Hi, I'd like a palm-sized FPV racing hovercraft in our web catalogue. The buyers are hobby pilots and school clubs who race round chairs and cones in gyms and living rooms, steering through video goggles. It only has to run on smooth indoor floors. Plan for about 1,000 a year.

Keep it under 150 mm long, 90 mm wide and 75 mm high with the aerial up, and under 60 g ready to run. It must use the stick cell we already sell: 3.8 V, 250 mAh, 6 x 11 x 45 mm, on a two-pin 2 mm plug. It may draw up to 25 W from it. I'd like two minutes at full throttle from a charge, and a cell change by hand between heats. It also carries our stock camera with its 25 mW, 5.8 GHz transmitter: 3 g, boards 13.9 x 12 mm, 5 V at 300 mA. Pilots will steer it with the 2.4 GHz transmitters they own. Whoever is chasing must be able to tell the craft ahead by the colour of its light.

These things will hit walls and table legs all day, so it has to bounce off and carry on. When a fan, a motor or whatever surrounds them does break, the owner must be able to replace it without soldering or gluing.

## Design

## What 60 g and 25 W leave to work with

The craft comes to about 58 g: 56 g of pieces and nearly 2 g of leads. That leaves 2 g in hand for the boards' small parts, solder and glue. The weight is 0.058 x 9.81 = 0.57 N. An air cushion of about 92 cm² fits inside the width limit, so lift-off needs 0.57 / 0.0092 = 62 Pa.

25 W at 3.8 V is 6.6 A. Camera, light and electronics take about 1.1 A, so four equal motors may draw at most 1.37 A each.

The other load case is the wall. The craft needs a soft edge, and the parts behind it must come off without damage to their neighbours.

## Lift, push and steering

| Choice | Taken | Alternative | Why the alternative loses |
|---|---|---|---|
| Lift | Two 31 mm fans abreast, turning opposite ways | One large fan | It carries both motors' torque, at least 1.0 mN·m. Trimming that with thrust 21.5 mm off centre takes 47 mN, about half of one thrust fan |
| Fan size | 31 mm, lip 38 mm | 40 mm, lip about 47 mm | Two lips and a 2 mm gap make 96 mm, over the 90 mm limit |
| Steering | Two thrust fans at unequal speed | One such fan and a rudder | Half the thrust, plus a servo and an exposed flap |
| Skirt | Solid foam ring | Film bag, 16 mm high | It bulges about 8 mm a side: 80 + 16 = 96 mm, and it needs a separate bumper |
| Deck | 1.0 mm glass epoxy, about 13 g | 1.6 mm | It adds about 8 g and brings the craft to 66 g |

The lift axes are 40 mm apart, so their lips span 78 mm of the 80 mm deck. The thrust axes are 43 mm apart and 21.5 mm above the deck. The cell stands on edge and passes below the narrowest gap between the thrust lips, about 0.8 mm clear of each.

## One fan unit, used four times

Each fan is a 6 x 15 mm brushed coreless motor with the propeller straight on its shaft. At 1.2 A it gives 0.5 x 1.2 = 0.6 mN·m before its own friction, and about 0.5 is left for the propeller. Its speed is (3.8 − 1.2 x 1.23) / 0.0005 = 4,650 rad/s, or about 44,000 rpm; I design the pieces for 45,000. Stall torque is 1.5 mN·m, so the fan starts easily. The motor's own sleeve bearings carry the rotor.

I estimate 105 Pa from the lift pair on 3.8 V and 83 Pa on 3.3 V, and 0.1 N from each thrust fan. That gives 0.2 / 0.058 = 3.4 m/s². All these figures are still to be tested.

The duct has a 32 mm throat, a 0.75 mm wall and a bell mouth. Three thin vanes, canted 45° to lie along the swirl, carry the motor's socket. Left and right fans are mirror images, so each hand of duct serves once for lift and once for thrust.

## Keeping motors and ducts in, and getting them out

The fan pulls its motor toward the inlet. The socket's bore is 5.91 ±0.04 mm on a 6 mm can, so it is 0.05 to 0.13 mm tight.

A lift duct presses into the deck with stops above and two barbs below. Pressing the inboard barb from the chamber frees it. A thrust duct snaps into a slit sleeve on its holder, and spreading the slit frees it. All motor leads plug in.

## The motor sets the skirt's height

The lift motors hang in the chamber, and their sockets end 15 mm below the deck's underside. A 16 mm foam ring leaves 1 mm to the floor.

The foam is also the bumper. It stands 4.4 mm proud of the deck's sides and bow, and 7 mm at the stern. At 0.5 mm the thrust lips would be level with it, and the tail lamps and battery lead would strike first. A sill of foam, 6 mm high, closes the foot of the stern recess, so a chair leg meets it before the lamps.

The lowest 3 mm of the foam are cut back to a seal 4 mm wide. That widens the cushion from the chamber's 71 cm² to 92 cm². On 71 cm² the craft would need 0.57 / 0.0071 = 80 Pa, and after two minutes the fans give only about 70 Pa. The cut stops 12 mm short of the bow, which keeps the cushion's centre back toward the mass centre.

## Boards and leads

The cell takes the middle of the deck, so the control board hangs beneath it on 3 mm spacers. It carries the 2.4 GHz receiver, gyro, motor switches and a 5 V converter. Its USB socket faces aft under the stern slot.

Thrust motor leads pass through 5.6 mm holes that admit their plugs. Camera leads drop through a slot behind the camera. The battery lead rises through the stern slot. Four addressable lamps sit on a bar in a recess at the stern, so each pilot can set a colour.

## Pieces and how they are made

| Piece | Count | Material | Process | What it asks of the shape |
|---|---|---|---|---|
| Deck | 1 | FR4 | Routed plate | One thickness, rounded inside corners |
| Hull | 1 | EVA foam | Routed sheet, cut from both faces | Inside corners of 2.6 mm radius at the stern recess and the seal |
| Ducts, two hands | 2 + 2 | PP | Injection moulding | Draft, and a side window formed without slides |
| Propellers, two hands | 2 + 2 | PA6 | Injection moulding | Hollow hub, blades 0.7 mm at the thickest |
| Motor holder | 2 | PETG | Filament printing | Printed on its front face, so the sleeve is round |
| Battery holder | 1 | PETG | Filament printing | Printed on its aft end, with the cell's way upright |
| Camera mount | 1 | PETG | Filament printing | Printed on its base |
| Control board, light bar | 1 + 1 | FR4 | Circuit boards | Both 1 mm thick, cut to outline |

Ducts and propellers come to 4,000 a year each, which justifies moulds. The holders, at 1,000 or 2,000 a year, suit printing. Motors, camera, cell, connectors, lamps, foam pads and M2 screws and nuts are bought.

## Order of assembly and service

1. Drop the control board's three screws through the deck. The battery holder later covers the front one.
2. Screw on the battery holder and camera mount, and stick in their pads.
3. Hang the control board on its spacers and fit the nuts.
4. Press motors and propellers into the lift ducts, and the ducts into the deck.
5. Build the thrust fans in their holders and screw them on from below.
6. Fit the camera and plug the leads into the board.
7. Glue on the foam, then plug in the light bar and stick it in its recess.
8. Slide in the cell from astern and plug it in.

The board's nuts and plugs stay reachable through the open chamber.

## Verdict on each target

| Target | Verdict |
|---|---|
| 1,000 a year | Met: the processes suit these counts |
| 150 x 90 x 75 mm | Met: about 139 x 89 x 67 mm, over foam and aerial |
| Under 60 g | To be weighed: about 58 g with its leads, and the boards' small parts, solder and glue must stay within the 2 g in hand |
| Our cell, up to 25 W | Met: the holder leaves the 6 mm cell 0.6 mm of play, and 5.9 A x 3.8 V = 22.4 W |
| Two minutes at full throttle | To be tested: 0.25 Ah / 5.9 A = 2.5 min. Lift loses 22 Pa in the first 1.27 min, down to half charge, so 2 min leave 105 − 22 x 2 / 1.27 = 70 Pa, against the 62 Pa that the craft needs |
| Smooth floors | To be tested: an estimated 105 Pa against 62 Pa |
| Cell change by hand | To be tested: slide and plug, but the plug may be too hot to hold straight after a heat. The model has no proven battery plug yet, and that holds up its release |
| Stock camera, pilots' 2.4 GHz transmitters | Camera met: 13.9 mm boards in a 14.2 mm mount, with 0.3 A at 5 V allowed for; each transmitter's protocol to be tested, once the buyer has listed them and the receiver is chosen to suit |
| Light colour | To be tested: four addressable lamps take any colour, but nothing shows yet that a chaser can tell it through goggles. If it washes out, the controller must dim them |
| Bounces off walls | To be tested: the foam meets a wall first, 44.4 − 40.5 = 3.9 mm ahead of the thrust lips and at least about 4 mm ahead of lens, lamps and battery lead. Whether it stops a side hit before the lips touch is still open: the 0.2 J of a 1 m run at 0.2 N takes 51 N on average in 3.9 mm, or 55 kPa over the straight side's 58 x 16 mm. Whether it stops a head-on hit before the lens touches is open too: that takes 49 N on average in 4.1 mm, or 75 kPa over the 41 x 16 mm of bow that bear by then. The vanes can't do it, as they would need 40 mm at their 5 N. A table leg bears on less foam and a longer run brings more energy, so both sink deeper. Before release the foam's crush must be measured and, if it falls short, the foam made stiffer, or the camera set farther aft and the thrust fans farther in and higher, to clear the cell |
| Fan repair without solder or glue | Met for fans, motors, ducts and holders, which press, snap, screw and plug in, though a motor needs about 70 N (estimate) to press in, with the socket's end backed. Open for the foam round the lift fans: it is glued on, and needs another fixing unless the buyer exempts it |

Trade-offs I accept, bar those marked open:

- Open: the thrust lips reach 40.5 mm from the centre line, 3.9 mm short of the foam's edge, so a side hit that squashes the foam further touches them. Their vanes yield at an estimated 5 N.
- Open: the lens ends 4.1 mm behind the foam's bow, so a hard head-on hit can still reach it. The tail lamps end 4.9 mm inside the foam at the stern.
- The foam's seal is only 4 mm wide, and the floor of the stern recess only 3 mm thick.
- The deck's lead openings add up to about 1.8 cm², and the cushion leaks air round the leads there.
- The lift motors' sockets touch the floor if the foam is squashed by 1 mm.
- Open: only the press fit holds a motor in, and a hot socket loses some of it. The grip must be measured hot, and needs a clip over the can if it fails.
- Open: the battery plug (2 A) and motor plugs (1 A) run above their ratings for the few minutes of a charge. The battery plug carries nearly three times its rating and is pulled by hand, so its heat must be measured over back-to-back charges, and the controller must cap the thrust fans' current if the plug gets too hot to hold, at a cost in thrust but not in lift. Even with those fans off it carries 5.9 − 2.4 = 3.5 A, so if that is still too hot, the buyer must be asked for a larger plug on the cell. The motor plugs, at 1.2 A, need measuring too, and a larger type if they overheat.
- The cushion's centre lies about 3 mm ahead of the mass centre. The high thrust line presses the bow down against that.
- The fans can't reverse, so the pilot brakes by turning round or dropping onto the foam.
- There is no switch. Pulling the battery plug is the hard stop. Disarming or a lost signal shuts off all four fans first, so no hand need reach past them running.

design.py (build123d, millimetres) builds the pieces and their assembly, and ends with product, the parts list, where each made piece names the folder of its shop programs. Its other words: bodies: what moves as one, the first standing still; joins: how the copies of a body hold; joints: a tree, each at 0 in the pose drawn; cables: drawn only; order: each copy with the way it comes from, and how far; show: about six seconds of the product at work; yearly: how many are made in a year; spec: the ratings, loads, sizes and flows of such a product; drives: what moves each axis; tools: tool points with their payload; tolerances: datums, sizes and fits that matter, by piece. Part 1 of 2:

FILE: design.py
"""A palm-sized FPV racing hovercraft. x to starboard, y to the bow, z up; the lift axes stand on y = 0."""

import math

from build123d import *


ON_BASE = (Align.CENTER, Align.CENTER, Align.MIN)
HANGING = (Align.CENTER, Align.CENTER, Align.MAX)
SIDES = (-1, 1)  # port, starboard

# Hull and deck
HULL_H = 16
DECK_T = 1
DECK_Z = HULL_H + DECK_T
HALF_BEAM = 40
BOW_Y = 22  # centre of the bow's arc
STEM_Y = 61
SHOULDER_Y = -29
STERN_Y = -67
HALF_STERN = 32
SHOULDER_R = 20
STERN_R = 3.5
RECESS_W = 41
RECESS_Y = -63.5
FENDER, STERN_FENDER = 4.4, 7  # the foam stands proud of the deck's sides and bow, and of its stern, to meet a wall ahead of lips, lens, lamps and battery lead
HULL_WALL = 5  # from the deck's edge to the air chamber, ahead of the lift fans
AFT_WALL = 4  # the same, aft of them
CHAMBER_FRONT_Y, CHAMBER_AFT_Y = 50, -58.5
SEAL_W, SEAL_H = 4, 3  # at the floor the cushion widens to a narrow seal
CUSHION_FRONT_Y = 53  # keeps the cushion's centre aft, near the centre of mass
SILL_H = 6  # closes the foot of the stern recess, below the light bar
NUT_WELL_D = 8  # way of a nut driver to the camera mount's nuts
FOAM_CORNER_R = 2.6  # inside corners of the routed foam
DUCT_RELIEF_R = 17.3
GROOVE_W, GROOVE_H = 5, 3  # passes the tail light's lead with its plug
DECK_CORNER_R = 1
STERN_SLOT = (14, 7)
STERN_SLOT_Y = -52.5
CAMERA_SLOT = (8, 5)
CAMERA_SLOT_Y = 37.5
WIRE_HOLE_D = 5.6  # passes a motor's plug, 5.3 over its corners
WIRE_HOLE_X, WIRE_HOLE_Y = 13, -43.7

# Fasteners: ISO 7045 M2 screws and ISO 4032 nuts, each with a drop of thread lock that is safe on plastics
M2 = 2
M2_CLEAR = 2.2
M2_PRINTED = 2.4
HEAD_D, HEAD_H = 4, 1.6
NUT_AF, NUT_H = 4, 1.6
TAB_W, TAB_L = 2, 4  # two tongues line up each printed holder in the deck
TAB_PLAY = 0.2
TAB_FLAT = 0.3
LEAD_IN = 0.3

# Coreless motor 6 x 15
MOTOR_D, MOTOR_L = 6, 15
SHAFT_D, SHAFT_OUT = 0.8, 4.5
NOSE_D, NOSE_H = 2.2, 0.5
CAP_SUNK = 0.4
CRIMPS, CRIMP_W = 4, 0.7

# Duct: z runs from its exit to its lip
DUCT_BORE_R = 16
DUCT_WALL = 0.75
DUCT_R = DUCT_BORE_R + DUCT_WALL
DUCT_H = 9
LIP_R = 19
LIP_LAND = 0.6
FLARE_Z = 5
SEAT_Z = 3  # a lift duct sinks so far below the deck's top
DUCT_GRIP = 0.1  # the thin ring gives
CLIP_OUT, CLIP_ARC = 0.25, 12  # on each side a stop on the deck and a barb under it keep a lift duct in against the fan's pull
CLIP_CREST, CLIP_PLAY = 0.3, 0.15
CLIP_SLOPE = 20  # of the barb's back, off square, so that it strips from the mould
SPOKES = 3
SPOKE_CANT = 45  # the spokes are vanes that meet the propeller's swirl edge on
SPOKE_ROOT, SPOKE_TIP = 3.2, DUCT_BORE_R + DUCT_WALL / 2
SPOKE_CHORD, SPOKE_T = 3, 0.7
SPOKE_ROWS = [(2.4, 2.4, 1.3), (5.4, 2.2, SPOKE_T), (SPOKE_TIP, 1.4, SPOKE_T)]  # distance from the axis, height of the vane's middle, thickness; the root blends into the socket
RIB_W, RIB_OUT, RIB_STEP = 0.9, 0.7, 27
STUB_ARC, STUB_OUT, STUB_H = 66, 0.2, 1.2
KEY_HOLE_D = 1.6  # notch in the deck for the middle rib
SOCKET_R = 3.8
SOCKET_TOP = 3.8
MOTOR_GRIP = 0.09  # alone keeps a hot motor in against its fan's pull; a thumb pushes a worn one out
MOTOR_BORE_LIMITS = (-0.04, 0.04)
GRIP_BAND = 2.9  # the one length of the motor's bore that has no draft
MOTOR_Z = 4.8  # the can's front face
LEDGE_Z = MOTOR_Z - MOTOR_L
LEDGE_R = 2.3
WINDOW_Z = -7.5
WINDOW_Y = -0.3
WINDOW_DRAFT = 5  # the mould's halves shut on each other along the window's edge
STIRRUP_Z = -12.7
STIRRUP_T = 1
PIP_D, PIP_H = 1.4, 0.25
SOCKET_KEY = (0.9, 0.6, 2.5)  # wide, proud, long
KEY_TOP = 1.8  # the key runs up into the vane above it, and so leaves no undercut
THRUST_TURN = 7  # the key stands so far off the first spoke, and so sets a thrust duct's inboard vane higher than its outboard one
CATCH_OUT, CATCH_L, CATCH_ARC, CATCH_Z = 0.35, 2, 45, -3.5  # inside the holder's sleeve, it keeps a thrust duct against the fan's pull
CATCH_CREST, CATCH_PLAY = 0.4, 0.2
DRAFT, SEAT_DRAFT = 1, 0.55

# Propeller, 31 mm, three blades
PROP_R = 15.5
BLADES = 3
BLADE_T = 0.7  # at the aerofoil's thickest
AEROFOIL = [(0, 0.3), (0.1, 0.68), (0.25, 0.92), (0.6, 1), (0.85, 0.92), (0.95, 0.68), (1, 0.3)]  # share of the chord from the trailing edge, share of the thickness
CAMBER = 0.06
BLADE_ROWS = [  # radius; trailing edge y, z; leading edge y, z
    (1.5, -0.7, 0.6, 2.0, 3.0),
    (5.0, -1.2, 0.5, 3.3, 3.6),
    (8.6, -1.5, 0.6, 4.1, 3.6),
    (12.2, -1.7, 0.8, 3.3, 3.0),
    (15.8, -1.9, 1.0, 1.7, 2.3),
]
HUB_R, HUB_H, HUB_SKIRT = 3.45, 8.2, 3
HUB_DOME_Z = 4.6
HUB_WALL = 0.7
HUB_BOSS_R, HUB_BOSS_Z = 1.2, 0.3
HUB_BORE_Z = SHAFT_OUT - NOSE_H  # the shaft bottoms, and so keeps the hub off the motor
SHAFT_GRIP = 0.05
SHAFT_BORE_LIMITS = (-0.05, 0.03)
PROP_Z = MOTOR_Z + NOSE_H

# Axes
LIFT_X = 20
LIFT_Z = DECK_Z - SEAT_Z
THRUST_X = 21.5
THRUST_Y = -42
THRUST_H = 21.5  # above the deck

# Motor holder: y runs aft (negative) from its front face, z up from the deck
SLEEVE_R = 5.7
SLEEVE_GRIP = 0.15
SLIT_W, SLIT_ANGLE = 0.6, 50  # from straight down; the slit sleeve springs round the socket as a soft one would
SLEEVE_TOP_L, SLEEVE_LOW_L = 8, 11.5
WEB_T, WEB_BLEND = 2, 3
POST_T, POST_L = 2.6, 5  # the fin thickens ahead of the nut to take side blows, from the foot's width to this at the axis
FOOT_W, FOOT_L, FOOT_H, FOOT_FLARE_H = 5.4, 20, 1.2, 5.5
BOSS_D, BOSS_H, BOSS_Y = 7, 4.2, -8
NUT_PLAY = 0.1
NUT_WINDOW = (5.2, 2, 0.5)  # long, high, corner radius
HOLDER_TAB_PITCH = 15

# Cell and its holder
CELL_T, CELL_H, CELL_L = 6, 11, 45
CELL_FRONT_Y = -10.8
CELL_NOSE = 0.8
CELL_SEAM = (3.2, 2.2, 0.4)  # the pouch's folded seam runs out past its nose
CELL_TAPE_L = 6
CELL_PLAY = 0.6  # room for a pouch that has swollen by a tenth
CELL_PAD, CELL_PAD_SQUEEZE = (6, 14, 3), 1.1
CRADLE_W, CRADLE_L, CRADLE_H = 9, 15, 16.7
CRADLE_Y = -22.5
CRADLE_FLOOR = 2.6
CRADLE_RAMP = 4.5  # the floor falls toward the mouth, so that the cell rides up the pad and never meets its edge
CRADLE_ROOM = CELL_PAD[2] - CELL_PAD_SQUEEZE + CELL_H
CRADLE_R = 1
CRADLE_WINDOW_D, CRADLE_BULGE_D = 5.6, 10
CRADLE_SEAT = 1  # plastic under its screw's head
CRADLE_TAB_PITCH = 10.5
STRAP_T, STRAP_TOP = 1.2, 10  # a strap round the cell's nose stops it short of the lift ducts

# Camera unit (13.9 x 12) and its mount: y from the mount's screws
CAMERA_Y = 48
CAMERA_W, CAMERA_H = 13.9, 12
CAMERA_PLAY = 0.3
CAMERA_CORE_W, CAMERA_CORE_H, CAMERA_CORE_Z = 11.9, 9, 1  # the parts between its boards; z from their lower edge
CAMERA_PAD = (10, 4, 1.1)
CAMERA_BOARD_T = 0.8
SENSOR_Y, SENDER_Y = 2.6, -3.2  # rear faces of the two boards
SENDER_PARTS = [(2, -2.8, 4, 2.2, 0.6), (0.4, 4.4, 3.2, 2, 0.9), (5.6, 3.6, 1.6, 2, 0.6), (-2.4, -2.8, 0.6, 1.1, 0.4), (5, -2.4, 0.6, 1.1, 0.4), (6.1, -3, 0.6, 1.1, 0.4)]  # x, z, wide, high, proud
BARREL_D, LENS_D, LENS_TIP_Y = 8, 10, 13.3
AERIAL_X, AERIAL_LEAN = 4.2, 4
AERIAL_SLEEVE_D, AERIAL_WHIP_D, AERIAL_L = 4.7, 3, 25.8
AERIAL_FEED_D, AERIAL_FEED_L = 1.6, 5.8
AERIAL_MOUTH_D, AERIAL_MOUTH_L = 2.4, 2  # the heat-shrink's open end
MOUNT_W, MOUNT_H, MOUNT_FLOOR = 18.6, 12.4, 5.4
MOUNT_AFT_Y, MOUNT_FRONT_Y, MOUNT_CHEEK_Y = -6.5, 5, 0
MOUNT_SILL = 1.8  # holds the camera's foot from behind
MOUNT_RIB_L = 2.4  # a rib on each cheek stands behind the sensor board to above the lens axis, and takes blows on lens and aerial
EAR_X, EAR_SPAN, EAR_L, EAR_T = 13, 31, 8, 2

# Control board, 29 x 29 with holes on 26 x 26; it hangs corner first under the deck
BOARD_W, BOARD_T = 29, 1
BOARD_HOLES = 26
BOARD_EAR_R = 2.7
BOARD_TAIL, BOARD_TAIL_W = 16.9, 16  # the aft corner is a tab for the USB socket; its edge stops just ahead of the stern slot's front rim
BOARD_Y, BOARD_TURN = -31, 45
SPACER_D, SPACER_H = 4, 3
BOARD_Z = HULL_H - SPACER_H - BOARD_T
BOARD_SCREWS = [(u * BOARD_HOLES / 2, v * BOARD_HOLES / 2) for u, v in ((1, 1), (1, -1), (-1, 1))]
MOTOR_SOCKETS = {"left lift": (0, 12, 0), "right lift": (12, 0, -90), "left thrust": (-12, 4, 90), "right thrust": (4, -12, 180)}  # place and turn on the underside
CAMERA_SOCKET = (7, 7, 0)
LIGHT_SOCKET = (-11.3, -3, 90)
BATTERY_PADS = [(-1.1, -12.6), (-4.4, -12.6)]  # plus, minus
RADIO_PAD = (-6.5, 12.9)
USB_L, USB_H = 5.6, 2.45  # USB micro B, between board and deck; its mouth faces aft in the stern slot, and takes a flat right-angle lead from the open chamber
USB_MOUTH, USB_SHELL = (6.9, 5.4, 1.1), 0.3  # wide at the top, wide at the floor, height of the upright sides
USB_LIP, USB_FLARE = 0.6, 0.25
USB_X, USB_AFT = -2.8, 18.2  # its mouth, from the board's middle

# Connectors: ways, pitch, then the socket's width, depth and height
PICOBLADE_2 = (2, 1.25, 4.25, 3.2, 4.2)  # Molex PicoBlade
SH_3 = (3, 1, 5, 2.9, 4.25)  # JST SH
SH_4 = (4, 1, 6, 2.9, 4.25)
SHELL_WALL, SHELL_FLOOR, PLUG_HEAD = 0.45, 1.2, 0.7
PLUG_GRIP = 0.03
CAMERA_WIRE_D = 0.8  # 30 AWG, the thickest insulation that a JST SH contact takes
PH_PITCH = 2  # JST PH
PH_SHROUD, PH_BODY, PH_MOUTH = (6.4, 5.9, 4.5), (7, 4.2, 2.8), (5.4, 4.8, 3.4)
PH_AT, PH_TURN = (-19.2, -66.2), -10

# Light bar: x along it, y up from the lamps' line
BAR_L, BAR_T = 38.4, 1
BAR_TOP, BAR_LOW = 5, -4
BAR_TOP_L = 25.5
BAR_TIP = (0.3, -3)
BAR_HOLE_X, BAR_HOLE_Y, BAR_HOLE_D = 16.3, -1.2, 2.6
BAR_Z = 10.6
LAMPS, LAMP_PITCH = 4, 6.75
LAMP_W, LAMP_H, LAMP_LENS_D = 5, 1.6, 4
BAR_SOCKET_Y = -1.9  # the closed end of its socket
PAD = (8, 6, 3)  # foam tape behind the bar
PAD_X = 9


def corners_at(sketch, x, y):
    return [v for v in sketch.vertices() if abs(abs(v.X) - x) < 0.01 and abs(v.Y - y) < 0.01]


def plan(proud, corner_r, astern=0):
    """Round bow, straight sides, tapered quarters and a recessed transom."""
    beam, stern_y = HALF_BEAM + proud, STERN_Y - astern
    side = [(beam, BOW_Y), (beam, SHOULDER_Y - astern), (HALF_STERN + proud, stern_y), (RECESS_W / 2, stern_y), (RECESS_W / 2, RECESS_Y)]
    with BuildSketch(mode=Mode.PRIVATE) as outline:
        with BuildLine():
            Polyline(*side, *[(-x, y) for x, y in reversed(side)])
            ThreePointArc((-beam, BOW_Y), (0, BOW_Y + beam), (beam, BOW_Y))
        make_face()
        with Locations((0, STEM_Y + proud)):
            Rectangle(beam, beam, align=(Align.CENTER, Align.MIN), mode=Mode.SUBTRACT)
        fillet(corners_at(outline, *side[1]), SHOULDER_R)
        fillet(corners_at(outline, *side[2]), STERN_R)
        fillet(corners_at(outline, *side[3]), 0.8)
        fillet(corners_at(outline, *side[4]), corner_r)
    return outline.sketch


def on_board(u, v, z=0):
    """A point of the control board, in the craft."""
    return (BOARD_AT * Pos(u, v, z)).position


BOARD_AT = Pos(0, BOARD_Y, BOARD_Z) * Rot(0, 0, BOARD_TURN)
TAB_Y = TAB_L / 2 - TAB_FLAT  # the first tongue's middle, from the face that its holder is printed on
BOARD_BOLTS = [tuple(on_board(u, v))[:2] for u, v in BOARD_SCREWS]
HOLDER_BOLTS = [(s * THRUST_X, THRUST_Y + BOSS_Y) for s in SIDES]
MOUNT_BOLTS = [(s * EAR_X, CAMERA_Y) for s in SIDES]
CRADLE_BOLT = (0, CRADLE_Y)
DECK_BOLTS = [*BOARD_BOLTS, CRADLE_BOLT, *HOLDER_BOLTS, *MOUNT_BOLTS]
DECK_TABS = [*[(s * THRUST_X, THRUST_Y - TAB_Y - k * HOLDER_TAB_PITCH) for s in SIDES for k in (0, 1)], *[(0, CRADLE_Y - CRADLE_L / 2 + TAB_Y + k * CRADLE_TAB_PITCH) for k in (0, 1)]]
DECK_KEYS = [(s * LIFT_X, DUCT_R + 0.15) for s in SIDES]
LIFT_HOLE_R = DUCT_R - DUCT_GRIP / 2


def make_deck():
    with BuildPart() as deck:
        extrude(plan(0, DECK_CORNER_R), DECK_T)
        with BuildSketch():
            with Locations(*[(s * LIFT_X, 0) for s in SIDES]):
                Circle(LIFT_HOLE_R)
            with Locations(*DECK_KEYS):
                Circle(KEY_HOLE_D / 2)
            with Locations(*[(s * WIRE_HOLE_X, WIRE_HOLE_Y) for s in SIDES]):
                Circle(WIRE_HOLE_D / 2)
            with Locations((0, STERN_SLOT_Y)):
                RectangleRounded(*STERN_SLOT, DECK_CORNER_R)
            with Locations((0, CAMERA_SLOT_Y)):
                SlotOverall(*CAMERA_SLOT)
            with Locations(*DECK_TABS):
                SlotOverall(TAB_L + TAB_PLAY, TAB_W + TAB_PLAY, rotation=90)
            with Locations(*DECK_BOLTS):
                Circle(M2_CLEAR / 2)
        extrude(amount=DECK_T, mode=Mode.SUBTRACT)
    return deck.part


def chamber():
    """The air chamber's plan, eased round the lift ducts and the camera mount's nuts."""
    beam, aft_beam = HALF_BEAM - HULL_WALL, HALF_BEAM - AFT_WALL
    bow_y = CHAMBER_FRONT_Y - beam
    taper = (HALF_BEAM - HALF_STERN) / (SHOULDER_Y - STERN_Y)
    shoulder, quarter = (aft_beam, SHOULDER_Y), (aft_beam - taper * (SHOULDER_Y - CHAMBER_AFT_Y), CHAMBER_AFT_Y)
    side = [(beam, bow_y), (beam, 0), (aft_beam, 0), shoulder, quarter]
    with BuildSketch(mode=Mode.PRIVATE) as room:
        with BuildLine():
            Polyline(*side, *[(-x, y) for x, y in reversed(side)])
            ThreePointArc((-beam, bow_y), (0, CHAMBER_FRONT_Y), (beam, bow_y))
        make_face()
        fillet(corners_at(room, *shoulder), SHOULDER_R)
        fillet(corners_at(room, *quarter), STERN_R)
        with Locations(*[(s * LIFT_X, 0) for s in SIDES]):
            Circle(DUCT_RELIEF_R)
        with Locations(*[(x, y - NUT_WELL_D / 2) for x, y in MOUNT_BOLTS]):
            SlotCenterToCenter(NUT_WELL_D, NUT_WELL_D, rotation=90)
    return room.sketch


def cushion():
    """The air cushion's plan at the floor, inside the seal."""
    beam, shoulder_y, aft_y = HALF_BEAM + FENDER - SEAL_W, SHOULDER_Y - STERN_FENDER, STERN_Y - STERN_FENDER + SEAL_W
    taper = (HALF_BEAM - HALF_STERN) / (SHOULDER_Y - STERN_Y)
    front = math.sqrt(beam**2 - (CUSHION_FRONT_Y - BOW_Y) ** 2)
    side = [(beam - taper * (shoulder_y - aft_y), aft_y), (beam, shoulder_y), (beam, BOW_Y), (front, CUSHION_FRONT_Y)]
    with BuildSketch(mode=Mode.PRIVATE) as room:
        Polygon(*side, *[(-x, y) for x, y in reversed(side)], align=None)
        fillet(room.vertices(), FOAM_CORNER_R)
    return room.sketch


def make_hull():
    with BuildPart() as hull:
        extrude(plan(FENDER, FOAM_CORNER_R, STERN_FENDER), HULL_H)
        with Locations((0, STERN_Y - STERN_FENDER)):  # sill
            Box(RECESS_W + 4, RECESS_Y - STERN_Y + STERN_FENDER, SILL_H, align=(Align.CENTER, Align.MIN, Align.MIN))
        extrude(chamber(), HULL_H, mode=Mode.SUBTRACT)
        extrude(cushion(), SEAL_H, mode=Mode.SUBTRACT)
        with Locations((0, (RECESS_Y + CHAMBER_AFT_Y) / 2, HULL_H)):
            Box(GROOVE_W, 2 * HULL_WALL, GROOVE_H, align=HANGING, mode=Mode.SUBTRACT)
    return hull.part


def lean(height, angle=DRAFT):
    return height * math.tan(math.radians(angle))


def motor_bore():
    """Corners (r, z) of the socket's inside, from its floor to its mouth."""
    bore, floor, band = (MOTOR_D - MOTOR_GRIP) / 2, STIRRUP_Z + STIRRUP_T, WINDOW_Z + GRIP_BAND
    mouth = bore + lean(SOCKET_TOP - LEAD_IN - band, SEAT_DRAFT)
    return [(0, floor), (LEDGE_R - lean(LEDGE_Z - floor), floor), (LEDGE_R, LEDGE_Z), (bore - lean(WINDOW_Z - LEDGE_Z, SEAT_DRAFT), LEDGE_Z), (bore, WINDOW_Z), (bore, band),
            (mouth, SOCKET_TOP - LEAD_IN), (mouth + LEAD_IN / 2, SOCKET_TOP)]


def catch(play=0):
    """Corners (r, z) of the socket's catch, grown by play: a ramp from the tail's side, and a square back."""
    r = SOCKET_R + lean(CATCH_Z, SEAT_DRAFT)
    back, toe, crest = CATCH_Z + play, CATCH_Z - CATCH_L - play, r + CATCH_OUT + play / 2
    return [(r - 0.4, back), (r - 0.4, toe), (r - 0.1, toe), (crest, CATCH_Z - CATCH_CREST - play), (crest, back)]


def deck_clip():
    """Corners (r, z) of a duct's stop, which runs out in the flare, and of its barb, which has a ramp from the exit's side."""
    root, crest, top = DUCT_R - DUCT_WALL / 3, DUCT_R + CLIP_OUT, DUCT_H - 2
    back = SEAT_Z - DECK_T - CLIP_PLAY
    edge = back - lean(CLIP_OUT, CLIP_SLOPE)
    stop = [(root, SEAT_Z), (crest, SEAT_Z), (crest + lean(top - SEAT_Z), top), (DUCT_R, top)]
    barb = [(root, LEAD_IN), (DUCT_R, LEAD_IN), (crest, edge - CLIP_CREST), (crest, edge), (DUCT_R, back), (root, back)]
    return stop, barb


def spoke_section(z, thick):
    """Section (y, z) of the vane that points along +x, under a clockwise propeller."""
    with BuildSketch(mode=Mode.PRIVATE) as section:
        with Locations((0, z)):
            SlotOverall(SPOKE_CHORD, thick, rotation=90 - SPOKE_CANT)
    return section.sketch


def lead_window():
    """Corners (y, z) of the socket's window for the motor's leads."""
    below = STIRRUP_Z - 1
    return [(WINDOW_Y, WINDOW_Z), (-2 * SOCKET_R, WINDOW_Z), (-2 * SOCKET_R, below), (WINDOW_Y + lean(WINDOW_Z - below, WINDOW_DRAFT), below)]


def make_duct_cw():
    """Smooth bell-mouthed ring, three thin vanes and the motor's socket; the ribbed side is +y."""
    with BuildPart() as duct:
        with BuildSketch(Plane.XZ):  # ring
            with BuildLine():
                throat = Line((DUCT_BORE_R, 0), (DUCT_BORE_R + lean(FLARE_Z), FLARE_Z))
                TangentArc(throat @ 1, (LIP_R - LIP_LAND / 2, DUCT_H), tangent=throat % 1)
                Polyline((LIP_R - LIP_LAND / 2, DUCT_H), (LIP_R, DUCT_H), (LIP_R, DUCT_H - LIP_LAND))
                Polyline(throat @ 0, (DUCT_R - 0.15, 0), (DUCT_R, LEAD_IN), (DUCT_R, SEAT_Z))
                waist = Line((DUCT_R, SEAT_Z), (DUCT_R + lean(FLARE_Z - SEAT_Z, 2 * DRAFT), FLARE_Z))
                TangentArc(waist @ 1, (LIP_R, DUCT_H - LIP_LAND), tangent=waist % 1)
            make_face()
        revolve(axis=Axis.Z)
        with BuildSketch(Plane.XZ.rotated((0, 0, 90 - STUB_ARC / 2))):  # stub under the lip
            Polygon((LIP_R - 1.5, DUCT_H - STUB_H), (LIP_R + STUB_OUT, DUCT_H - STUB_H), (LIP_R + STUB_OUT, DUCT_H), (LIP_R - 0.1, DUCT_H), align=None)
        revolve(axis=Axis.Z, revolution_arc=STUB_ARC)
        for angle, foot in ((0, SEAT_Z - DECK_T), (-RIB_STEP, SEAT_Z), (RIB_STEP, SEAT_Z)):  # the middle rib keys into the deck, the others stop on it
            for z, inner, outer, wide in ((foot, DUCT_R - 0.5, DUCT_R + RIB_OUT, RIB_W), (DUCT_H - STUB_H + 0.1, DUCT_R + 0.5, LIP_R - 0.3, RIB_W + 2 * lean(DUCT_H - foot))):
                with BuildSketch(Plane.XY.offset(z).rotated((0, 0, angle))):
                    with Locations((0, (inner + outer) / 2)):
                        Rectangle(wide, outer - inner)
            loft()
        for angle in (0, 180):  # clips for the deck's edge
            with BuildSketch(Plane.XZ.rotated((0, 0, angle - CLIP_ARC / 2))):
                for corners in deck_clip():
                    Polygon(*corners, align=None)
            revolve(axis=Axis.Z, revolution_arc=CLIP_ARC)
        for k in range(SPOKES):
            for x, z, thick in SPOKE_ROWS:
                with BuildSketch(Plane.YZ.rotated((0, 0, 90 + k * 360 / SPOKES)).offset(x)):
                    add(spoke_section(z, thick))
            loft(ruled=True)
        Cylinder(SPOKE_ROOT, DUCT_H, align=ON_BASE, mode=Mode.SUBTRACT)
        with BuildSketch(Plane.XZ):  # socket
            tail = SOCKET_R + lean(STIRRUP_Z, SEAT_DRAFT)
            Polygon((0, STIRRUP_Z), (tail - 2 * LEAD_IN, STIRRUP_Z), (tail, STIRRUP_Z + 2 * LEAD_IN), (SOCKET_R, 0), (SOCKET_R - lean(SOCKET_TOP, SEAT_DRAFT), SOCKET_TOP), *motor_bore()[::-1], align=None)
        revolve(axis=Axis.Z)
        with BuildSketch(Plane.YZ):
            Polygon(*lead_window(), align=None)
        extrude(amount=2 * SOCKET_R, both=True, mode=Mode.SUBTRACT)
        with BuildSketch(Plane.XZ.rotated((0, 0, -90 - CATCH_ARC / 2))):
            Polygon(*catch(), align=None)
        revolve(axis=Axis.Z, revolution_arc=CATCH_ARC)
        with Locations(Rot(0, 0, -THRUST_TURN) * Pos(0, SOCKET_R, KEY_TOP)):  # key that clocks and stops the duct in a motor holder
            Box(SOCKET_KEY[0], 2 * SOCKET_KEY[1], KEY_TOP + SOCKET_KEY[2], align=HANGING)
        with Locations((0, SOCKET_R / 2, STIRRUP_Z)):
            Cone(PIP_D / 2 - PIP_H, PIP_D / 2, PIP_H, align=HANGING)
    return duct.part


def make_duct_ccw():
    return mirror(make_duct_cw(), Plane.YZ)


def on_camber(row, hand, share):
    """The point of a blade section's middle line at that share of its chord from the trailing edge."""
    r, y0, z0, y1, z1 = row
    return Vector(r, hand * (y0 + share * (y1 - y0)), z0 + share * (z1 - z0) + 4 * CAMBER * (y1 - y0) * share * (1 - share))


def blade_section(row, hand):
    r, y0, z0, y1, z1 = row
    half = BLADE_T / 2 * math.hypot(y1 - y0, z1 - z0) / (y1 - y0)
    back, face = ([on_camber(row, hand, share) + Vector(0, 0, s * half * thick) for share, thick in AEROFOIL] for s in SIDES[::-1])
    return Face(Wire([Edge.make_spline(back), Edge.make_line(back[-1], face[-1]), Edge.make_spline(face[::-1]), Edge.make_line(face[0], back[0])]))


def hub_room():
    """Section of the hollow in a propeller's spinner, with the shaft's bore."""
    inner, bore = HUB_R - HUB_WALL, (SHAFT_D - SHAFT_GRIP) / 2
    crown = HUB_H - 2 * HUB_WALL - 0.2
    with BuildSketch(mode=Mode.PRIVATE) as room:
        with BuildLine():
            Polyline((HUB_BOSS_R + lean(crown), crown), (HUB_BOSS_R, HUB_BOSS_Z), (bore + LEAD_IN / 2, HUB_BOSS_Z), (bore, HUB_BOSS_Z + LEAD_IN), (bore, HUB_BORE_Z), (0, HUB_BORE_Z), (0, 0), (inner, 0))
            wall = Line((inner, 0), (inner - lean(HUB_SKIRT), HUB_SKIRT))
            cove = TangentArc(wall @ 1, (HUB_BOSS_R + 0.6, crown), tangent=wall % 1)
            Line(cove @ 1, (HUB_BOSS_R + lean(crown), crown))
        make_face()
    return Plane.XZ * room.sketch


def propeller(hand):
    """hand 1 turns anticlockwise, seen on its spinner, and blows toward -z."""
    with BuildPart(mode=Mode.PRIVATE) as blade:
        loft([blade_section(row, hand) for row in BLADE_ROWS])
        Cylinder(PROP_R, 2 * HUB_H, mode=Mode.INTERSECT)
    with BuildPart() as prop:
        with BuildSketch(Plane.XZ.rotated((0, 0, 180))):
            with BuildLine():
                dome_r = HUB_R - lean(HUB_DOME_Z - HUB_SKIRT, 2 * DRAFT)
                Polyline((0, HUB_H), (0, 0), (HUB_R, 0), (HUB_R, HUB_SKIRT), (dome_r, HUB_DOME_Z))
                TangentArc((0, HUB_H), (dome_r, HUB_DOME_Z), tangent=(1, -0.1))
            make_face()
        revolve(axis=Axis.Z)
        with PolarLocations(0, BLADES):
            add(blade.part)
        revolve(hub_room(), Axis.Z, mode=Mode.SUBTRACT)
    return prop.part


def make_propeller_ccw():
    return propeller(1)


def make_propeller_cw():
    return propeller(-1)


def tongues(face_y, way, pitch):
    """The first is flush with the face that its holder is printed on; the second begins with a ramp, to print without support."""
    start = TAB_Y + pitch - TAB_L / 2
    with BuildPart(mode=Mode.PRIVATE) as tabs:
        with BuildSketch():
            with Locations(*[(0, face_y + way * (TAB_Y + k * pitch)) for k in (0, 1)]):
                SlotOverall(TAB_L, TAB_W, rotation=90)
        extrude(amount=-DECK_T)
        chamfer(tabs.edges().group_by(Axis.Z)[0], LEAD_IN)
        with BuildSketch(Plane.YZ):
            for cut in ([(0, 1), (0, -2), (-1, -2), (-1, 1)], [(start - 0.5, 0.6), (start + 2.1, -2), (start - 0.5, -2)]):
                Polygon(*[(face_y + way * y, z) for y, z in cut[::-way]], align=None)
        extrude(amount=TAB_W, both=True, mode=Mode.SUBTRACT)
    return tabs.part


def make_motor_holder():
    """A slit sleeve for the duct's socket, on a fin with a thick leading post, a flared foot and a trapped nut."""
    neck_z = THRUST_H - math.sqrt(SLEEVE_R**2 - (WEB_T / 2) ** 2)
    bore = SOCKET_R - SLEEVE_GRIP / 2
    with BuildPart() as holder:
        with BuildSketch(Plane.XZ) as section:
            side = [(FOOT_W / 2, 0), (FOOT_W / 2, FOOT_H), (WEB_T / 2, FOOT_FLARE_H), (WEB_T / 2, THRUST_H)]
            Polygon(*side, *[(-x, z) for x, z in reversed(side)], align=None)
            with Locations((0, THRUST_H)):
                Circle(SLEEVE_R)
            fillet(corners_at(section, WEB_T / 2, neck_z), WEB_BLEND)
        extrude(amount=FOOT_L)
        with BuildSketch(Plane.YZ):  # raked trailing edge
            Polygon((0, 0), (0, THRUST_H + SLEEVE_R + 0.1), (-SLEEVE_TOP_L, THRUST_H + SLEEVE_R + 0.1), (-SLEEVE_LOW_L, THRUST_H - SLEEVE_R), (-FOOT_L, FOOT_H), (-FOOT_L, 0), align=None)
        extrude(amount=2 * SLEEVE_R, both=True, mode=Mode.INTERSECT)
        with BuildSketch(Plane.XZ):  # post
            side = [(FOOT_W / 2, 0), (FOOT_W / 2, FOOT_H), (POST_T / 2, THRUST_H)]
            Polygon(*side, *[(-x, z) for x, z in reversed(side)], align=None)
        extrude(amount=POST_L)
        with Locations((0, BOSS_Y)):
            Cylinder(BOSS_D / 2, BOSS_H, align=ON_BASE)
        with BuildSketch(Plane.YZ):  # window that the nut goes in by
            with Locations((BOSS_Y, BOSS_H)):
                RectangleRounded(*NUT_WINDOW, align=(Align.CENTER, Align.MIN))
        extrude(amount=BOSS_D, both=True, mode=Mode.SUBTRACT)
        with BuildSketch(Plane.XY.offset(BOSS_H - NUT_H)):
            with Locations((0, BOSS_Y)):
                RegularPolygon((NUT_AF + NUT_PLAY) / 2, 6, major_radius=False, rotation=90)
        extrude(amount=NUT_H + NUT_WINDOW[2], mode=Mode.SUBTRACT)
        with Locations((0, BOSS_Y)):
            Cylinder(M2_PRINTED / 2, BOSS_H, align=ON_BASE, mode=Mode.SUBTRACT)
        with Locations(Plane.XZ * Pos(0, THRUST_H)):
            Cone(bore, bore - lean(FOOT_L, SEAT_DRAFT), FOOT_L, align=ON_BASE, mode=Mode.SUBTRACT)  # tapered like the socket
            Cone(bore + LEAD_IN, bore - LEAD_IN, 2 * LEAD_IN, align=ON_BASE, mode=Mode.SUBTRACT)
            with Locations((0, -SOCKET_R)):
                Box(SOCKET_KEY[0] + 0.4, 2 * SOCKET_KEY[1] + 0.4, SOCKET_KEY[2], align=ON_BASE, mode=Mode.SUBTRACT)
            with Locations(Rot(0, 0, SLIT_ANGLE)):
                Box(SLIT_W, SLEEVE_R + 1, FOOT_L, align=(Align.CENTER, Align.MAX, Align.MIN), mode=Mode.SUBTRACT)
        with BuildSketch(Plane.XY.offset(THRUST_H)):  # groove for the socket's catch
            Polygon(*catch(CATCH_PLAY), align=None)
        revolve(axis=Axis((0, 0, THRUST_H), (0, 1, 0)), mode=Mode.SUBTRACT)
        add(tongues(0, -1, HOLDER_TAB_PITCH))
    return holder.part


def cradle_floor(aft, front):
    """Corners (y, z) of the battery holder's floor between two places, from its ramp forward."""
    knee = CRADLE_RAMP - CRADLE_L / 2
    return [(aft, CRADLE_FLOOR - CELL_PAD_SQUEEZE * (knee - aft) / (knee + CELL_PAD[1] / 2)), (knee, CRADLE_FLOOR), (front, CRADLE_FLOOR)]


def make_battery_holder():
    """A sleeve that holds the cell on edge, with a strap for its nose; the driver reaches its screw through the round window."""
    room_w, nose_y = CELL_T + CELL_PLAY, CELL_FRONT_Y - CRADLE_Y
    with BuildPart() as cradle:
        with BuildSketch(Plane.XZ):
            with Locations((0, CRADLE_H / 2)):
                RectangleRounded(CRADLE_W, CRADLE_H, CRADLE_R)
        extrude(amount=CRADLE_L / 2, both=True)
        Cylinder(CRADLE_BULGE_D / 2, CRADLE_H, align=ON_BASE)
        with BuildSketch(Plane.XZ):
            with Locations((0, CRADLE_FLOOR + CRADLE_ROOM / 2)):
                RectangleRounded(room_w, CRADLE_ROOM, CRADLE_R / 2)
        extrude(amount=CRADLE_L / 2, both=True, mode=Mode.SUBTRACT)
        with BuildSketch(Plane.YZ):  # ramp
            mouth, knee, front = cradle_floor(-CRADLE_L / 2, 0)
            Polygon(mouth, knee, (knee[0], knee[1] + CRADLE_R), (mouth[0], knee[1] + CRADLE_R), align=None)
        extrude(amount=room_w / 2, both=True, mode=Mode.SUBTRACT)
        for y, grown in ((-CRADLE_L / 2, LEAD_IN), (LEAD_IN - CRADLE_L / 2, 0)):  # lead-in
            with BuildSketch(Plane.XZ.offset(-y)):
                with Locations((0, CRADLE_FLOOR + CRADLE_ROOM / 2)):
                    RectangleRounded(room_w + 2 * grown, CRADLE_ROOM + 2 * grown, CRADLE_R / 2 + grown)
        loft(mode=Mode.SUBTRACT)
        with BuildSketch(Plane.XY.offset(CRADLE_FLOOR + CRADLE_R / 2)):  # strap
            for half, end, corner, mode in ((CRADLE_W / 2, nose_y + STRAP_T, CELL_NOSE + STRAP_T, Mode.ADD), (room_w / 2, nose_y, CELL_NOSE, Mode.SUBTRACT)):
                side = [(half, CRADLE_L / 2), (half, end - corner), (half - corner, end)]
                Polygon(*side, *[(-x, y) for x, y in reversed(side)], align=None, mode=mode)
        extrude(amount=STRAP_TOP - CRADLE_FLOOR - CRADLE_R / 2)
        with Locations((0, 0, CRADLE_H)):
            Cylinder(CRADLE_WINDOW_D / 2, CRADLE_H / 2, align=HANGING, mode=Mode.SUBTRACT)
        with Locations((0, 0, CRADLE_FLOOR)):
            CounterBoreHole(M2_PRINTED / 2, HEAD_D / 2 + 0.3, CRADLE_FLOOR - CRADLE_SEAT, CRADLE_FLOOR)
        add(tongues(-CRADLE_L / 2, 1, CRADLE_TAB_PITCH))
    return cradle.part


def make_camera_mount():
    """Plinth, two raked cheeks with a rib each, a front wall notched for the lens, and two ears."""
    with BuildPart() as mount:
        with BuildSketch(Plane.YZ):
            Polygon((MOUNT_AFT_Y, 0), (MOUNT_FRONT_Y, 0), (MOUNT_FRONT_Y, MOUNT_H), (MOUNT_CHEEK_Y, MOUNT_H), (MOUNT_AFT_Y, MOUNT_FLOOR + MOUNT_SILL), align=None)
        extrude(amount=MOUNT_W / 2, both=True)
        front = SENSOR_Y + CAMERA_BOARD_T + CAMERA_PLAY / 2
        for z, depth in ((MOUNT_FLOOR, front - SENDER_Y + CAMERA_PLAY / 2), (MOUNT_FLOOR + MOUNT_SILL, front - MOUNT_AFT_Y)):
            with Locations((0, front, z)):
                Box(CAMERA_W + CAMERA_PLAY, depth, MOUNT_H, align=(Align.CENTER, Align.MAX, Align.MIN), mode=Mode.SUBTRACT)
        chamfer([e for e in mount.edges().filter_by(Axis.Y).group_by(Axis.Z)[-1] if abs(e.center().X) < CAMERA_W / 2 + CAMERA_PLAY], LEAD_IN)
        with BuildSketch(Plane.YZ):  # ribs, with a lead-in for the sensor board
            face = SENSOR_Y - CAMERA_PLAY / 2
            Polygon((face - MOUNT_RIB_L, MOUNT_FLOOR), (face, MOUNT_FLOOR), (face, MOUNT_H - LEAD_IN), (face - LEAD_IN, MOUNT_H), (face - MOUNT_RIB_L, MOUNT_H), align=None)
        extrude(amount=MOUNT_W / 2, both=True)
        with Locations((0, face, MOUNT_FLOOR)):
            Box(CAMERA_CORE_W + CAMERA_PLAY, MOUNT_RIB_L, MOUNT_H, align=(Align.CENTER, Align.MAX, Align.MIN), mode=Mode.SUBTRACT)
        with BuildSketch(Plane.XZ):
            with Locations((0, MOUNT_FLOOR + CAMERA_H)):
                SlotCenterToCenter(CAMERA_H, BARREL_D + 1.4, rotation=90)
        extrude(amount=-MOUNT_FRONT_Y, mode=Mode.SUBTRACT)
        with BuildSketch():
            RectangleRounded(EAR_SPAN, EAR_L, 1)
        extrude(amount=EAR_T)
        with Locations(*[(s * EAR_X, 0, EAR_T) for s in SIDES]):
            Hole(M2_PRINTED / 2)
    return mount.part


def make_control_board():
    with BuildPart() as board:
        with BuildSketch() as outline:
            Rectangle(BOARD_W, BOARD_W)
            with Locations(*BOARD_SCREWS):
                Circle(BOARD_EAR_R)
            with Locations(Rot(0, 0, -BOARD_TURN) * Pos(0, -BOARD_TAIL)):
                Rectangle(BOARD_W, BOARD_W, align=(Align.CENTER, Align.MAX), mode=Mode.SUBTRACT)
                RectangleRounded(BOARD_TAIL_W, BOARD_TAIL, 1, align=(Align.CENTER, Align.MIN))
            fillet([v for v in outline.vertices() if abs(max(abs(v.X), abs(v.Y)) - BOARD_W / 2) < 0.01], 1)
            with Locations(*BOARD_SCREWS):
                Circle(M2_CLEAR / 2, mode=Mode.SUBTRACT)
        extrude(amount=BOARD_T)
    return board.part


def make_light_bar():
    side = [(BAR_L / 2 - 1, BAR_LOW), (BAR_L / 2, BAR_TIP[1]), (BAR_L / 2, BAR_TIP[0]), (BAR_TOP_L / 2, BAR_TOP)]
    with BuildPart() as bar:
        with BuildSketch():
            Polygon(*side, *[(-x, y) for x, y in reversed(side)], align=None)
            with Locations(*[(s * BAR_HOLE_X, BAR_HOLE_Y) for s in SIDES]):
                Circle(BAR_HOLE_D / 2, mode=Mode.SUBTRACT)
        extrude(amount=BAR_T)
    return bar.part


# Bought parts


def make_motor_can():
    with BuildPart() as can:
        Cylinder(MOTOR_D / 2, MOTOR_L, align=HANGING)
        fillet(can.edges().group_by(Axis.Z)[-1], 0.4)
        Cylinder(NOSE_D / 2, NOSE_H, align=ON_BASE)
        with Locations((0, 0, -MOTOR_L)):  # the brush cap lies inside the crimped rim
            Cylinder(MOTOR_D / 2 - 0.5, CAP_SUNK, align=ON_BASE, mode=Mode.SUBTRACT)
            with PolarLocations(MOTOR_D / 2, CRIMPS, 180 / CRIMPS):
                Box(2 * CRIMP_W, CRIMP_W, CAP_SUNK, align=ON_BASE, mode=Mode.SUBTRACT)
        with Locations((0, 0, NOSE_H)):
            Hole(SHAFT_D / 2 + 0.03, MOTOR_L - 1.5)
    return can.part


def make_motor_shaft():
    with BuildPart() as shaft:
        with Locations((0, 0, SHAFT_OUT)):
            Cylinder(SHAFT_D / 2, SHAFT_OUT + MOTOR_L - 3, align=HANGING)
        chamfer(shaft.edges().group_by(Axis.Z)[-1], 0.1)
    return shaft.part


def make_screw(length):
    with BuildPart() as screw:
        Cylinder(HEAD_D / 2, HEAD_H, align=ON_BASE)
        fillet(screw.edges().group_by(Axis.Z)[-1], 0.9)
        Cylinder(M2 / 2, length, align=HANGING)
        chamfer(screw.edges().group_by(Axis.Z)[0], 0.24)
        with Locations((0, 0, HEAD_H)):  # cross recess
            Box(2, 0.5, 1, align=HANGING, mode=Mode.SUBTRACT)
            Box(0.5, 2, 1, align=HANGING, mode=Mode.SUBTRACT)
    return screw.part


def make_nut():
    with BuildPart() as nut:
        with BuildSketch():
            RegularPolygon(NUT_AF / 2, 6, major_radius=False)
        extrude(amount=NUT_H)
        Hole(M2 / 2)
    return nut.part


def make_spacer():
    with BuildPart() as spacer:
        Cylinder(SPACER_D / 2, SPACER_H, align=ON_BASE)
        Hole(M2_CLEAR / 2)
    return spacer.part


def make_pad(size):
    with BuildPart() as pad:
        Box(*size, align=ON_BASE)
    return pad.part


def make_cell_pad():
    """As it lies on the battery holder's floor and ramp, before the cell squeezes it."""
    wide, long, thick = CELL_PAD
    under = cradle_floor(-long / 2, long / 2)
    with BuildPart() as pad:
        with BuildSketch(Plane.YZ):
            Polygon(*under, *[(y, z + thick) for y, z in reversed(under)], align=None)
        extrude(amount=wide / 2, both=True)
    return pad.part


def make_tail_lamp():
    with BuildPart() as lamp:
        Box(LAMP_W, LAMP_W, LAMP_H, align=ON_BASE)
        with Locations((0, 0, LAMP_H)):
            Cone(LAMP_LENS_D / 2 - 0.4, LAMP_LENS_D / 2, 0.5, align=HANGING, mode=Mode.SUBTRACT)
        with GridLocations(3.2, LAMP_W, 2, 2):
            Box(0.9, 0.8, 0.7, align=ON_BASE)
    return lamp.part


def make_socket(kind):
    """A shrouded header that opens toward +z, with a slot for its plug's key."""
    ways, pitch, wide, deep, high = kind
    with BuildPart() as socket:
        Box(wide, deep, high, align=ON_BASE)
        with Locations((0, 0, SHELL_FLOOR)):
            Box(wide - 2 * SHELL_WALL, deep - 2 * SHELL_WALL, high, align=ON_BASE, mode=Mode.SUBTRACT)
        with Locations((0, deep / 2, high / 2)):
            Box(pitch, deep, high, align=ON_BASE, mode=Mode.SUBTRACT)
    return socket.part


def make_plug(kind):
    """Drawn where it sits in its socket."""
    ways, pitch, wide, deep, high = kind
    with BuildPart() as plug:
        with Locations((0, 0, high)):
            Box(wide, deep, PLUG_HEAD, align=ON_BASE)
            Box(wide - 2 * SHELL_WALL + PLUG_GRIP, deep - 2 * SHELL_WALL + PLUG_GRIP, high - SHELL_FLOOR, align=HANGING)
        with Locations((0, deep / 4, high)):
            Box(pitch - 0.2, deep / 2, high / 2 - 0.2, align=HANGING)
    return plug.part


def usb_section(grown):
    """Corners (x, z) of the micro B mouth, grown all round; the shell's underside is z = 0."""
    wide, floor, upright = USB_MOUTH
    top = USB_H - USB_SHELL
    side = [(floor / 2 + grown / 2, USB_SHELL - grown), (wide / 2 + grown, top - upright - grown / 2), (wide / 2 + grown, top + grown)]
    return [*side, *[(-x, z) for x, z in reversed(side)]]


def make_usb_socket():
    """The flared mouth is at y = 0 and faces -y; the board lies under z = 0."""
    with BuildPart() as usb:
        for mode, wall, depth in ((Mode.ADD, USB_SHELL, USB_L), (Mode.SUBTRACT, 0, USB_LIP + 3.5)):
            for y, flare in ((0, USB_FLARE), (USB_LIP, 0), (depth, 0)):
                with BuildSketch(Plane.XZ.offset(-y)):
                    Polygon(*usb_section(wall + flare), align=None)
            loft(ruled=True, mode=mode)
        with Locations((0, USB_LIP + 0.5, 1.6)):  # tongue
            Box(5, 3.5, 0.6, align=(Align.CENTER, Align.MIN, Align.CENTER))
    return usb.part


def make_battery_plug():
    """The shrouded half of a JST PH pair: its mouth faces -x, its wires leave toward +x."""
    with BuildPart() as plug:
        Box(*PH_SHROUD, align=(Align.MAX, Align.CENTER, Align.CENTER))
        Box(*PH_BODY, align=(Align.MIN, Align.CENTER, Align.CENTER))
        with Locations(*[(0, s * PH_BODY[1] / 2) for s in SIDES]):
            Box(1, 1.6, 2, align=(Align.MIN, Align.CENTER, Align.CENTER))
        with Locations((-PH_SHROUD[0], 0)):
            Box(*PH_MOUTH, align=(Align.MIN, Align.CENTER, Align.CENTER), mode=Mode.SUBTRACT)
            Box(2.4, 1.4, PH_SHROUD[2], align=(Align.MIN, Align.CENTER, Align.MIN), mode=Mode.SUBTRACT)
    return plug.part


def make_cell_plug():
    with BuildPart() as plug:
        with Locations((-PH_SHROUD[0], 0)):
            Box(PH_MOUTH[0], PH_MOUTH[1] + PLUG_GRIP, PH_MOUTH[2] + PLUG_GRIP, align=(Align.MIN, Align.CENTER, Align.CENTER))
            Box(2.2, 1.2, PH_SHROUD[2] / 2, align=(Align.MIN, Align.CENTER, Align.MIN))
    return plug.part


def make_cell():
    """The pouch, from its front end aft."""
    with BuildPart() as cell:
        with BuildSketch(Plane.XZ):
            RectangleRounded(CELL_T, CELL_H, 1.2)
        extrude(amount=CELL_L - CELL_TAPE_L)
        chamfer(cell.edges().group_by(Axis.Y)[-1], CELL_NOSE)
        with Locations((0, CELL_SEAM[1], CELL_H / 2)):
            Box(CELL_SEAM[0], CELL_SEAM[1] + 2 * CELL_NOSE, CELL_SEAM[2], align=(Align.CENTER, Align.MAX, Align.MAX))
    return cell.part


def make_cell_tape():
    with BuildPart() as tape:
        for y, thick in ((CELL_L - CELL_TAPE_L, CELL_T), (CELL_L, CELL_T - 2.5)):
            with BuildSketch(Plane.XZ.offset(y)):
                RectangleRounded(thick, CELL_H, 1.2)
        loft()
    return tape.part


def make_camera_boards():
    """Sensor board and transmitter board with the parts between them; the lens axis is the y axis."""
    with BuildPart() as stack:
        for y in (SENSOR_Y, SENDER_Y):
            with Locations((0, y + CAMERA_BOARD_T / 2)):
                Box(CAMERA_W, CAMERA_BOARD_T, CAMERA_H)
        with Locations((0, (SENSOR_Y + SENDER_Y + CAMERA_BOARD_T) / 2, CAMERA_CORE_Z - CAMERA_H / 2)):
            Box(CAMERA_CORE_W, SENSOR_Y - SENDER_Y, CAMERA_CORE_H, align=ON_BASE)
        with Locations((AERIAL_X, SENDER_Y + CAMERA_BOARD_T / 2, CAMERA_H / 2)):  # tab for the aerial
            Box(5.4, CAMERA_BOARD_T, 3.5, align=ON_BASE)
        for x, z, wide, high, proud in SENDER_PARTS:  # the transmitter's chips, crystal and small parts
            with Locations((x, SENDER_Y, z)):
                Box(wide, 2 * proud, high)
    return stack.part


def make_camera_lens():
    root = SENSOR_Y + CAMERA_BOARD_T
    with BuildPart() as lens:
        with BuildSketch():
            Polygon((0, root), (BARREL_D / 2, root), (BARREL_D / 2, LENS_TIP_Y - 4.8), (BARREL_D / 2 - 0.5, LENS_TIP_Y - 4.8), (BARREL_D / 2 - 0.5, LENS_TIP_Y - 3.4), (LENS_D / 2, LENS_TIP_Y - 2.8),
                    (LENS_D / 2, LENS_TIP_Y - 0.3), (LENS_D / 2 - 0.3, LENS_TIP_Y), (LENS_D / 2 - 1.2, LENS_TIP_Y), (LENS_D / 2 - 2, LENS_TIP_Y - 0.7), (0, LENS_TIP_Y - 0.2), align=None)
        revolve(axis=Axis.Y)
    return lens.part


def make_camera_button():
    with BuildPart() as button:
        with Locations((-4.3, SENDER_Y, 4.2)):
            Box(4.6, 1.8, 2.4, align=(Align.CENTER, Align.MAX, Align.CENTER))
        with Locations((-4.3, SENDER_Y - 0.9, 5.4)):
            Box(1.8, 1, 0.8, align=ON_BASE)
    return button.part


def make_channel_lamp():
    with BuildPart() as lamp:
        Box(0.5, 0.45, 1.1, align=(Align.CENTER, Align.MAX, Align.CENTER))
    return lamp.part


def make_aerial_feed():
    with BuildPart() as feed:
        Cylinder(AERIAL_FEED_D / 2, AERIAL_FEED_L, align=ON_BASE)
        with Locations((0, AERIAL_FEED_D / 2, 0.6)):  # solder
            Box(4, 1.2, 1.6, align=(Align.CENTER, Align.MAX, Align.CENTER))
    return feed.part


def make_aerial():
    """A sleeved dipole in heat-shrink."""
    with BuildPart() as aerial:
        with BuildSketch(Plane.XZ) as section:
            Polygon((0, 0), (AERIAL_SLEEVE_D / 2 - 0.8, 0), (AERIAL_SLEEVE_D / 2, 0.9), (AERIAL_SLEEVE_D / 2, 11.5), (AERIAL_WHIP_D / 2, 14), (AERIAL_WHIP_D / 2, AERIAL_L), (0, AERIAL_L), align=None)
            fillet([v for v in section.vertices() if 0 < v.Y < AERIAL_L], 1.2)
        revolve(axis=Axis.Z)
        with Locations((0, 0, AERIAL_L)):
            Hole(AERIAL_MOUTH_D / 2, AERIAL_MOUTH_L)
    return aerial.part


# Places
FANS = {  # the duct's place, the hand of propeller and motor (1 turns anticlockwise, seen on the spinner), and the angle of its first blade
    "left lift": (Pos(-LIFT_X, 0, LIFT_Z), -1, 27),
    "right lift": (Pos(LIFT_X, 0, LIFT_Z), 1, 41),
    "left thrust": (Pos(-THRUST_X, THRUST_Y, DECK_Z + THRUST_H) * Rot(-90, 0, 0) * Rot(0, 0, -THRUST_TURN), 1, 15),
    "right thrust": (Pos(THRUST_X, THRUST_Y, DECK_Z + THRUST_H) * Rot(-90, 0, 0) * Rot(0, 0, THRUST_TURN), -1, 23),
}
FLIP = Rot(0, 180, 0)
CAMERA_AT = Pos(0, CAMERA_Y, DECK_Z + MOUNT_FLOOR + CAMERA_PAD[2] - CAMERA_CORE_Z + CAMERA_H / 2)
AERIAL_AT = CAMERA_AT * Pos(AERIAL_X, SENDER_Y - AERIAL_FEED_D / 2, CAMERA_H / 2 + 1.2) * Rot(0, AERIAL_LEAN, 0)
CHANNEL_LAMPS = [(4.3 - k, SENDER_Y, z) for z, count in ((1.7, 6), (-0.7, 8)) for k in range(count)]
CELL_AT = Pos(0, CELL_FRONT_Y, DECK_Z + CRADLE_FLOOR + CRADLE_ROOM - CELL_H / 2)

PH_PLACE = Pos(*PH_AT, DECK_Z + PH_SHROUD[2] / 2) * Rot(0, 0, PH_TURN)
BAR_AT = Pos(0, RECESS_Y - PAD[2], BAR_Z) * Rot(90, 0, 0)
BAR_SOCKET_AT = BAR_AT * Pos(0, BAR_SOCKET_Y, -SH_3[3] / 2) * Rot(-90, 0, 0)
LAMP_XS = [(k - (LAMPS - 1) / 2) * LAMP_PITCH for k in range(LAMPS)]
USB_AT = Pos(USB_X, BOARD_Y - USB_AFT, BOARD_Z + BOARD_T)


def under_board(u, v, turn):
    return BOARD_AT * Pos(u, v) * Rot(0, 0, turn) * FLIP


def rotor_at(name):
    place, hand, angle = FANS[name]
    return place * Pos(0, 0, PROP_Z) * Rot(0, 0, angle)


if __name__ == "__main__":
    duct_ccw, duct_cw, ccw, cw, holder = make_duct_ccw(), make_duct_cw(), make_propeller_ccw(), make_propeller_cw(), make_motor_holder()
    can, shaft, nut, spacer = make_motor_can(), make_motor_shaft(), make_nut(), make_spacer()
    screw_4, screw_6, screw_8 = make_screw(4), make_screw(6), make_screw(8)
    motor_socket, motor_plug, light_plug = make_socket(PICOBLADE_2), make_plug(PICOBLADE_2), make_plug(SH_3)
    tail_lamp, channel_lamp, light_pad = make_tail_lamp(), make_channel_lamp(), make_pad(PAD)
    assembly = Compound(children=[
        Pos(0, 0, HULL_H) * make_deck(),  # Deck-1
        Pos(0, 0, 0) * make_hull(),  # Hull-1
        *[place * duct_cw for place, hand, angle in FANS.values() if hand < 0],  # Duct CW
        *[place * duct_ccw for place, hand, angle in FANS.values() if hand > 0],  # Duct CCW
        *[place * Pos(0, 0, MOTOR_Z) * can for place, hand, angle in FANS.values() if hand < 0],  # Motor can CW
        *[place * Pos(0, 0, MOTOR_Z) * can for place, hand, angle in FANS.values() if hand > 0],  # Motor can CCW
        *[place * Pos(0, 0, MOTOR_Z) * shaft for place, hand, angle in FANS.values() if hand < 0],  # Motor shaft CW
        *[place * Pos(0, 0, MOTOR_Z) * shaft for place, hand, angle in FANS.values() if hand > 0],  # Motor shaft CCW
        *[rotor_at(name) * cw for name in FANS if FANS[name][1] < 0],  # Propeller CW
        *[rotor_at(name) * ccw for name in FANS if FANS[name][1] > 0],  # Propeller CCW
        *[Pos(s * THRUST_X, THRUST_Y, DECK_Z) * holder for s in SIDES],  # Motor holder
        *[Pos(*at, DECK_Z + BOSS_H - NUT_H) * Rot(0, 0, 90) * nut for at in HOLDER_BOLTS],  # Holder nut
        *[Pos(*at, HULL_H) * FLIP * screw_6 for at in HOLDER_BOLTS],  # Holder screw
        Pos(*CRADLE_BOLT, DECK_Z) * make_battery_holder(),  # Battery holder-1
        Pos(0, CAMERA_Y, DECK_Z) * make_camera_mount(),  # Camera mount-1
        *[Pos(*at, DECK_Z + EAR_T) * screw_6 for at in MOUNT_BOLTS],  # Mount screw
        Pos(*CRADLE_BOLT, DECK_Z + CRADLE_SEAT) * screw_4,  # Cradle screw-1
        *[Pos(*at, HULL_H) * FLIP * nut for at in (*MOUNT_BOLTS, CRADLE_BOLT)],  # Mount nut
        BOARD_AT * make_control_board(),  # Control board-1
        *[Pos(*at, HULL_H - SPACER_H) * spacer for at in BOARD_BOLTS],  # Board spacer
        *[Pos(*at, DECK_Z) * screw_8 for at in BOARD_BOLTS],  # Board screw
        *[Pos(*at, BOARD_Z) * FLIP * nut for at in BOARD_BOLTS],  # Board nut
        USB_AT * make_usb_socket(),  # USB socket-1
        *[under_board(*at) * motor_socket for at in MOTOR_SOCKETS.values()],  # Motor socket
        *[under_board(*at) * motor_plug for at in MOTOR_SOCKETS.values()],  # Motor plug
        under_board(*CAMERA_SOCKET) * make_socket(SH_4),  # Camera socket-1
        under_board(*CAMERA_SOCKET) * make_plug(SH_4),  # Camera plug-1
        under_board(*LIGHT_SOCKET) * make_socket(SH_3),  # Light socket-1
        *[place * light_plug for place in (under_board(*LIGHT_SOCKET), BAR_SOCKET_AT)],  # Light plug
        BAR_AT * make_light_bar(),  # Light bar-1
        BAR_SOCKET_AT * make_socket(SH_3),  # Bar socket-1
        *[BAR_AT * Pos(x, 0, BAR_T) * tail_lamp for x in LAMP_XS],  # Tail lamp
        *[BAR_AT * Pos(s * PAD_X, 0, -PAD[2]) * light_pad for s in SIDES],  # Light pad
        Pos(0, CAMERA_Y, DECK_Z + MOUNT_FLOOR) * make_pad(CAMERA_PAD),  # Camera pad-1
        CAMERA_AT * make_camera_boards(),  # Camera boards-1
        CAMERA_AT * make_camera_lens(),  # Camera lens-1
        CAMERA_AT * make_camera_button(),  # Camera button-1
        *[CAMERA_AT * Pos(*at) * channel_lamp for at in CHANNEL_LAMPS],  # Channel lamp
        AERIAL_AT * make_aerial_feed(),  # Aerial feed-1
        AERIAL_AT * Pos(0, 0, AERIAL_FEED_L) * make_aerial(),  # Aerial-1
        PH_PLACE * make_battery_plug(),  # Battery plug-1
        PH_PLACE * make_cell_plug(),  # Cell plug-1
        Pos(*CRADLE_BOLT, DECK_Z) * make_cell_pad(),  # Cell pad-1
        CELL_AT * make_cell(),  # Cell-1
        CELL_AT * make_cell_tape(),  # Cell tape-1
    ])


def rounded_line(corners, radius):
    corners = [Vector(c) for c in corners]
    edges, last = [], corners[0]
    for a, b, c in zip(corners, corners[1:], corners[2:]):
        into, out = (b - a).normalized(), (c - b).normalized()
        reach = radius * math.tan(math.radians(into.get_angle(out) / 2))
        if (b - last).length <= reach:
            raise ValueError(f"no room for a lead's bend at {b}")
        edges += [Edge.make_line(last, b - into * reach), Edge.make_tangent_arc(b - into * reach, into, b + out * reach)]
        last = b + out * reach
    return Wire([*edges, Edge.make_line(last, corners[-1])])
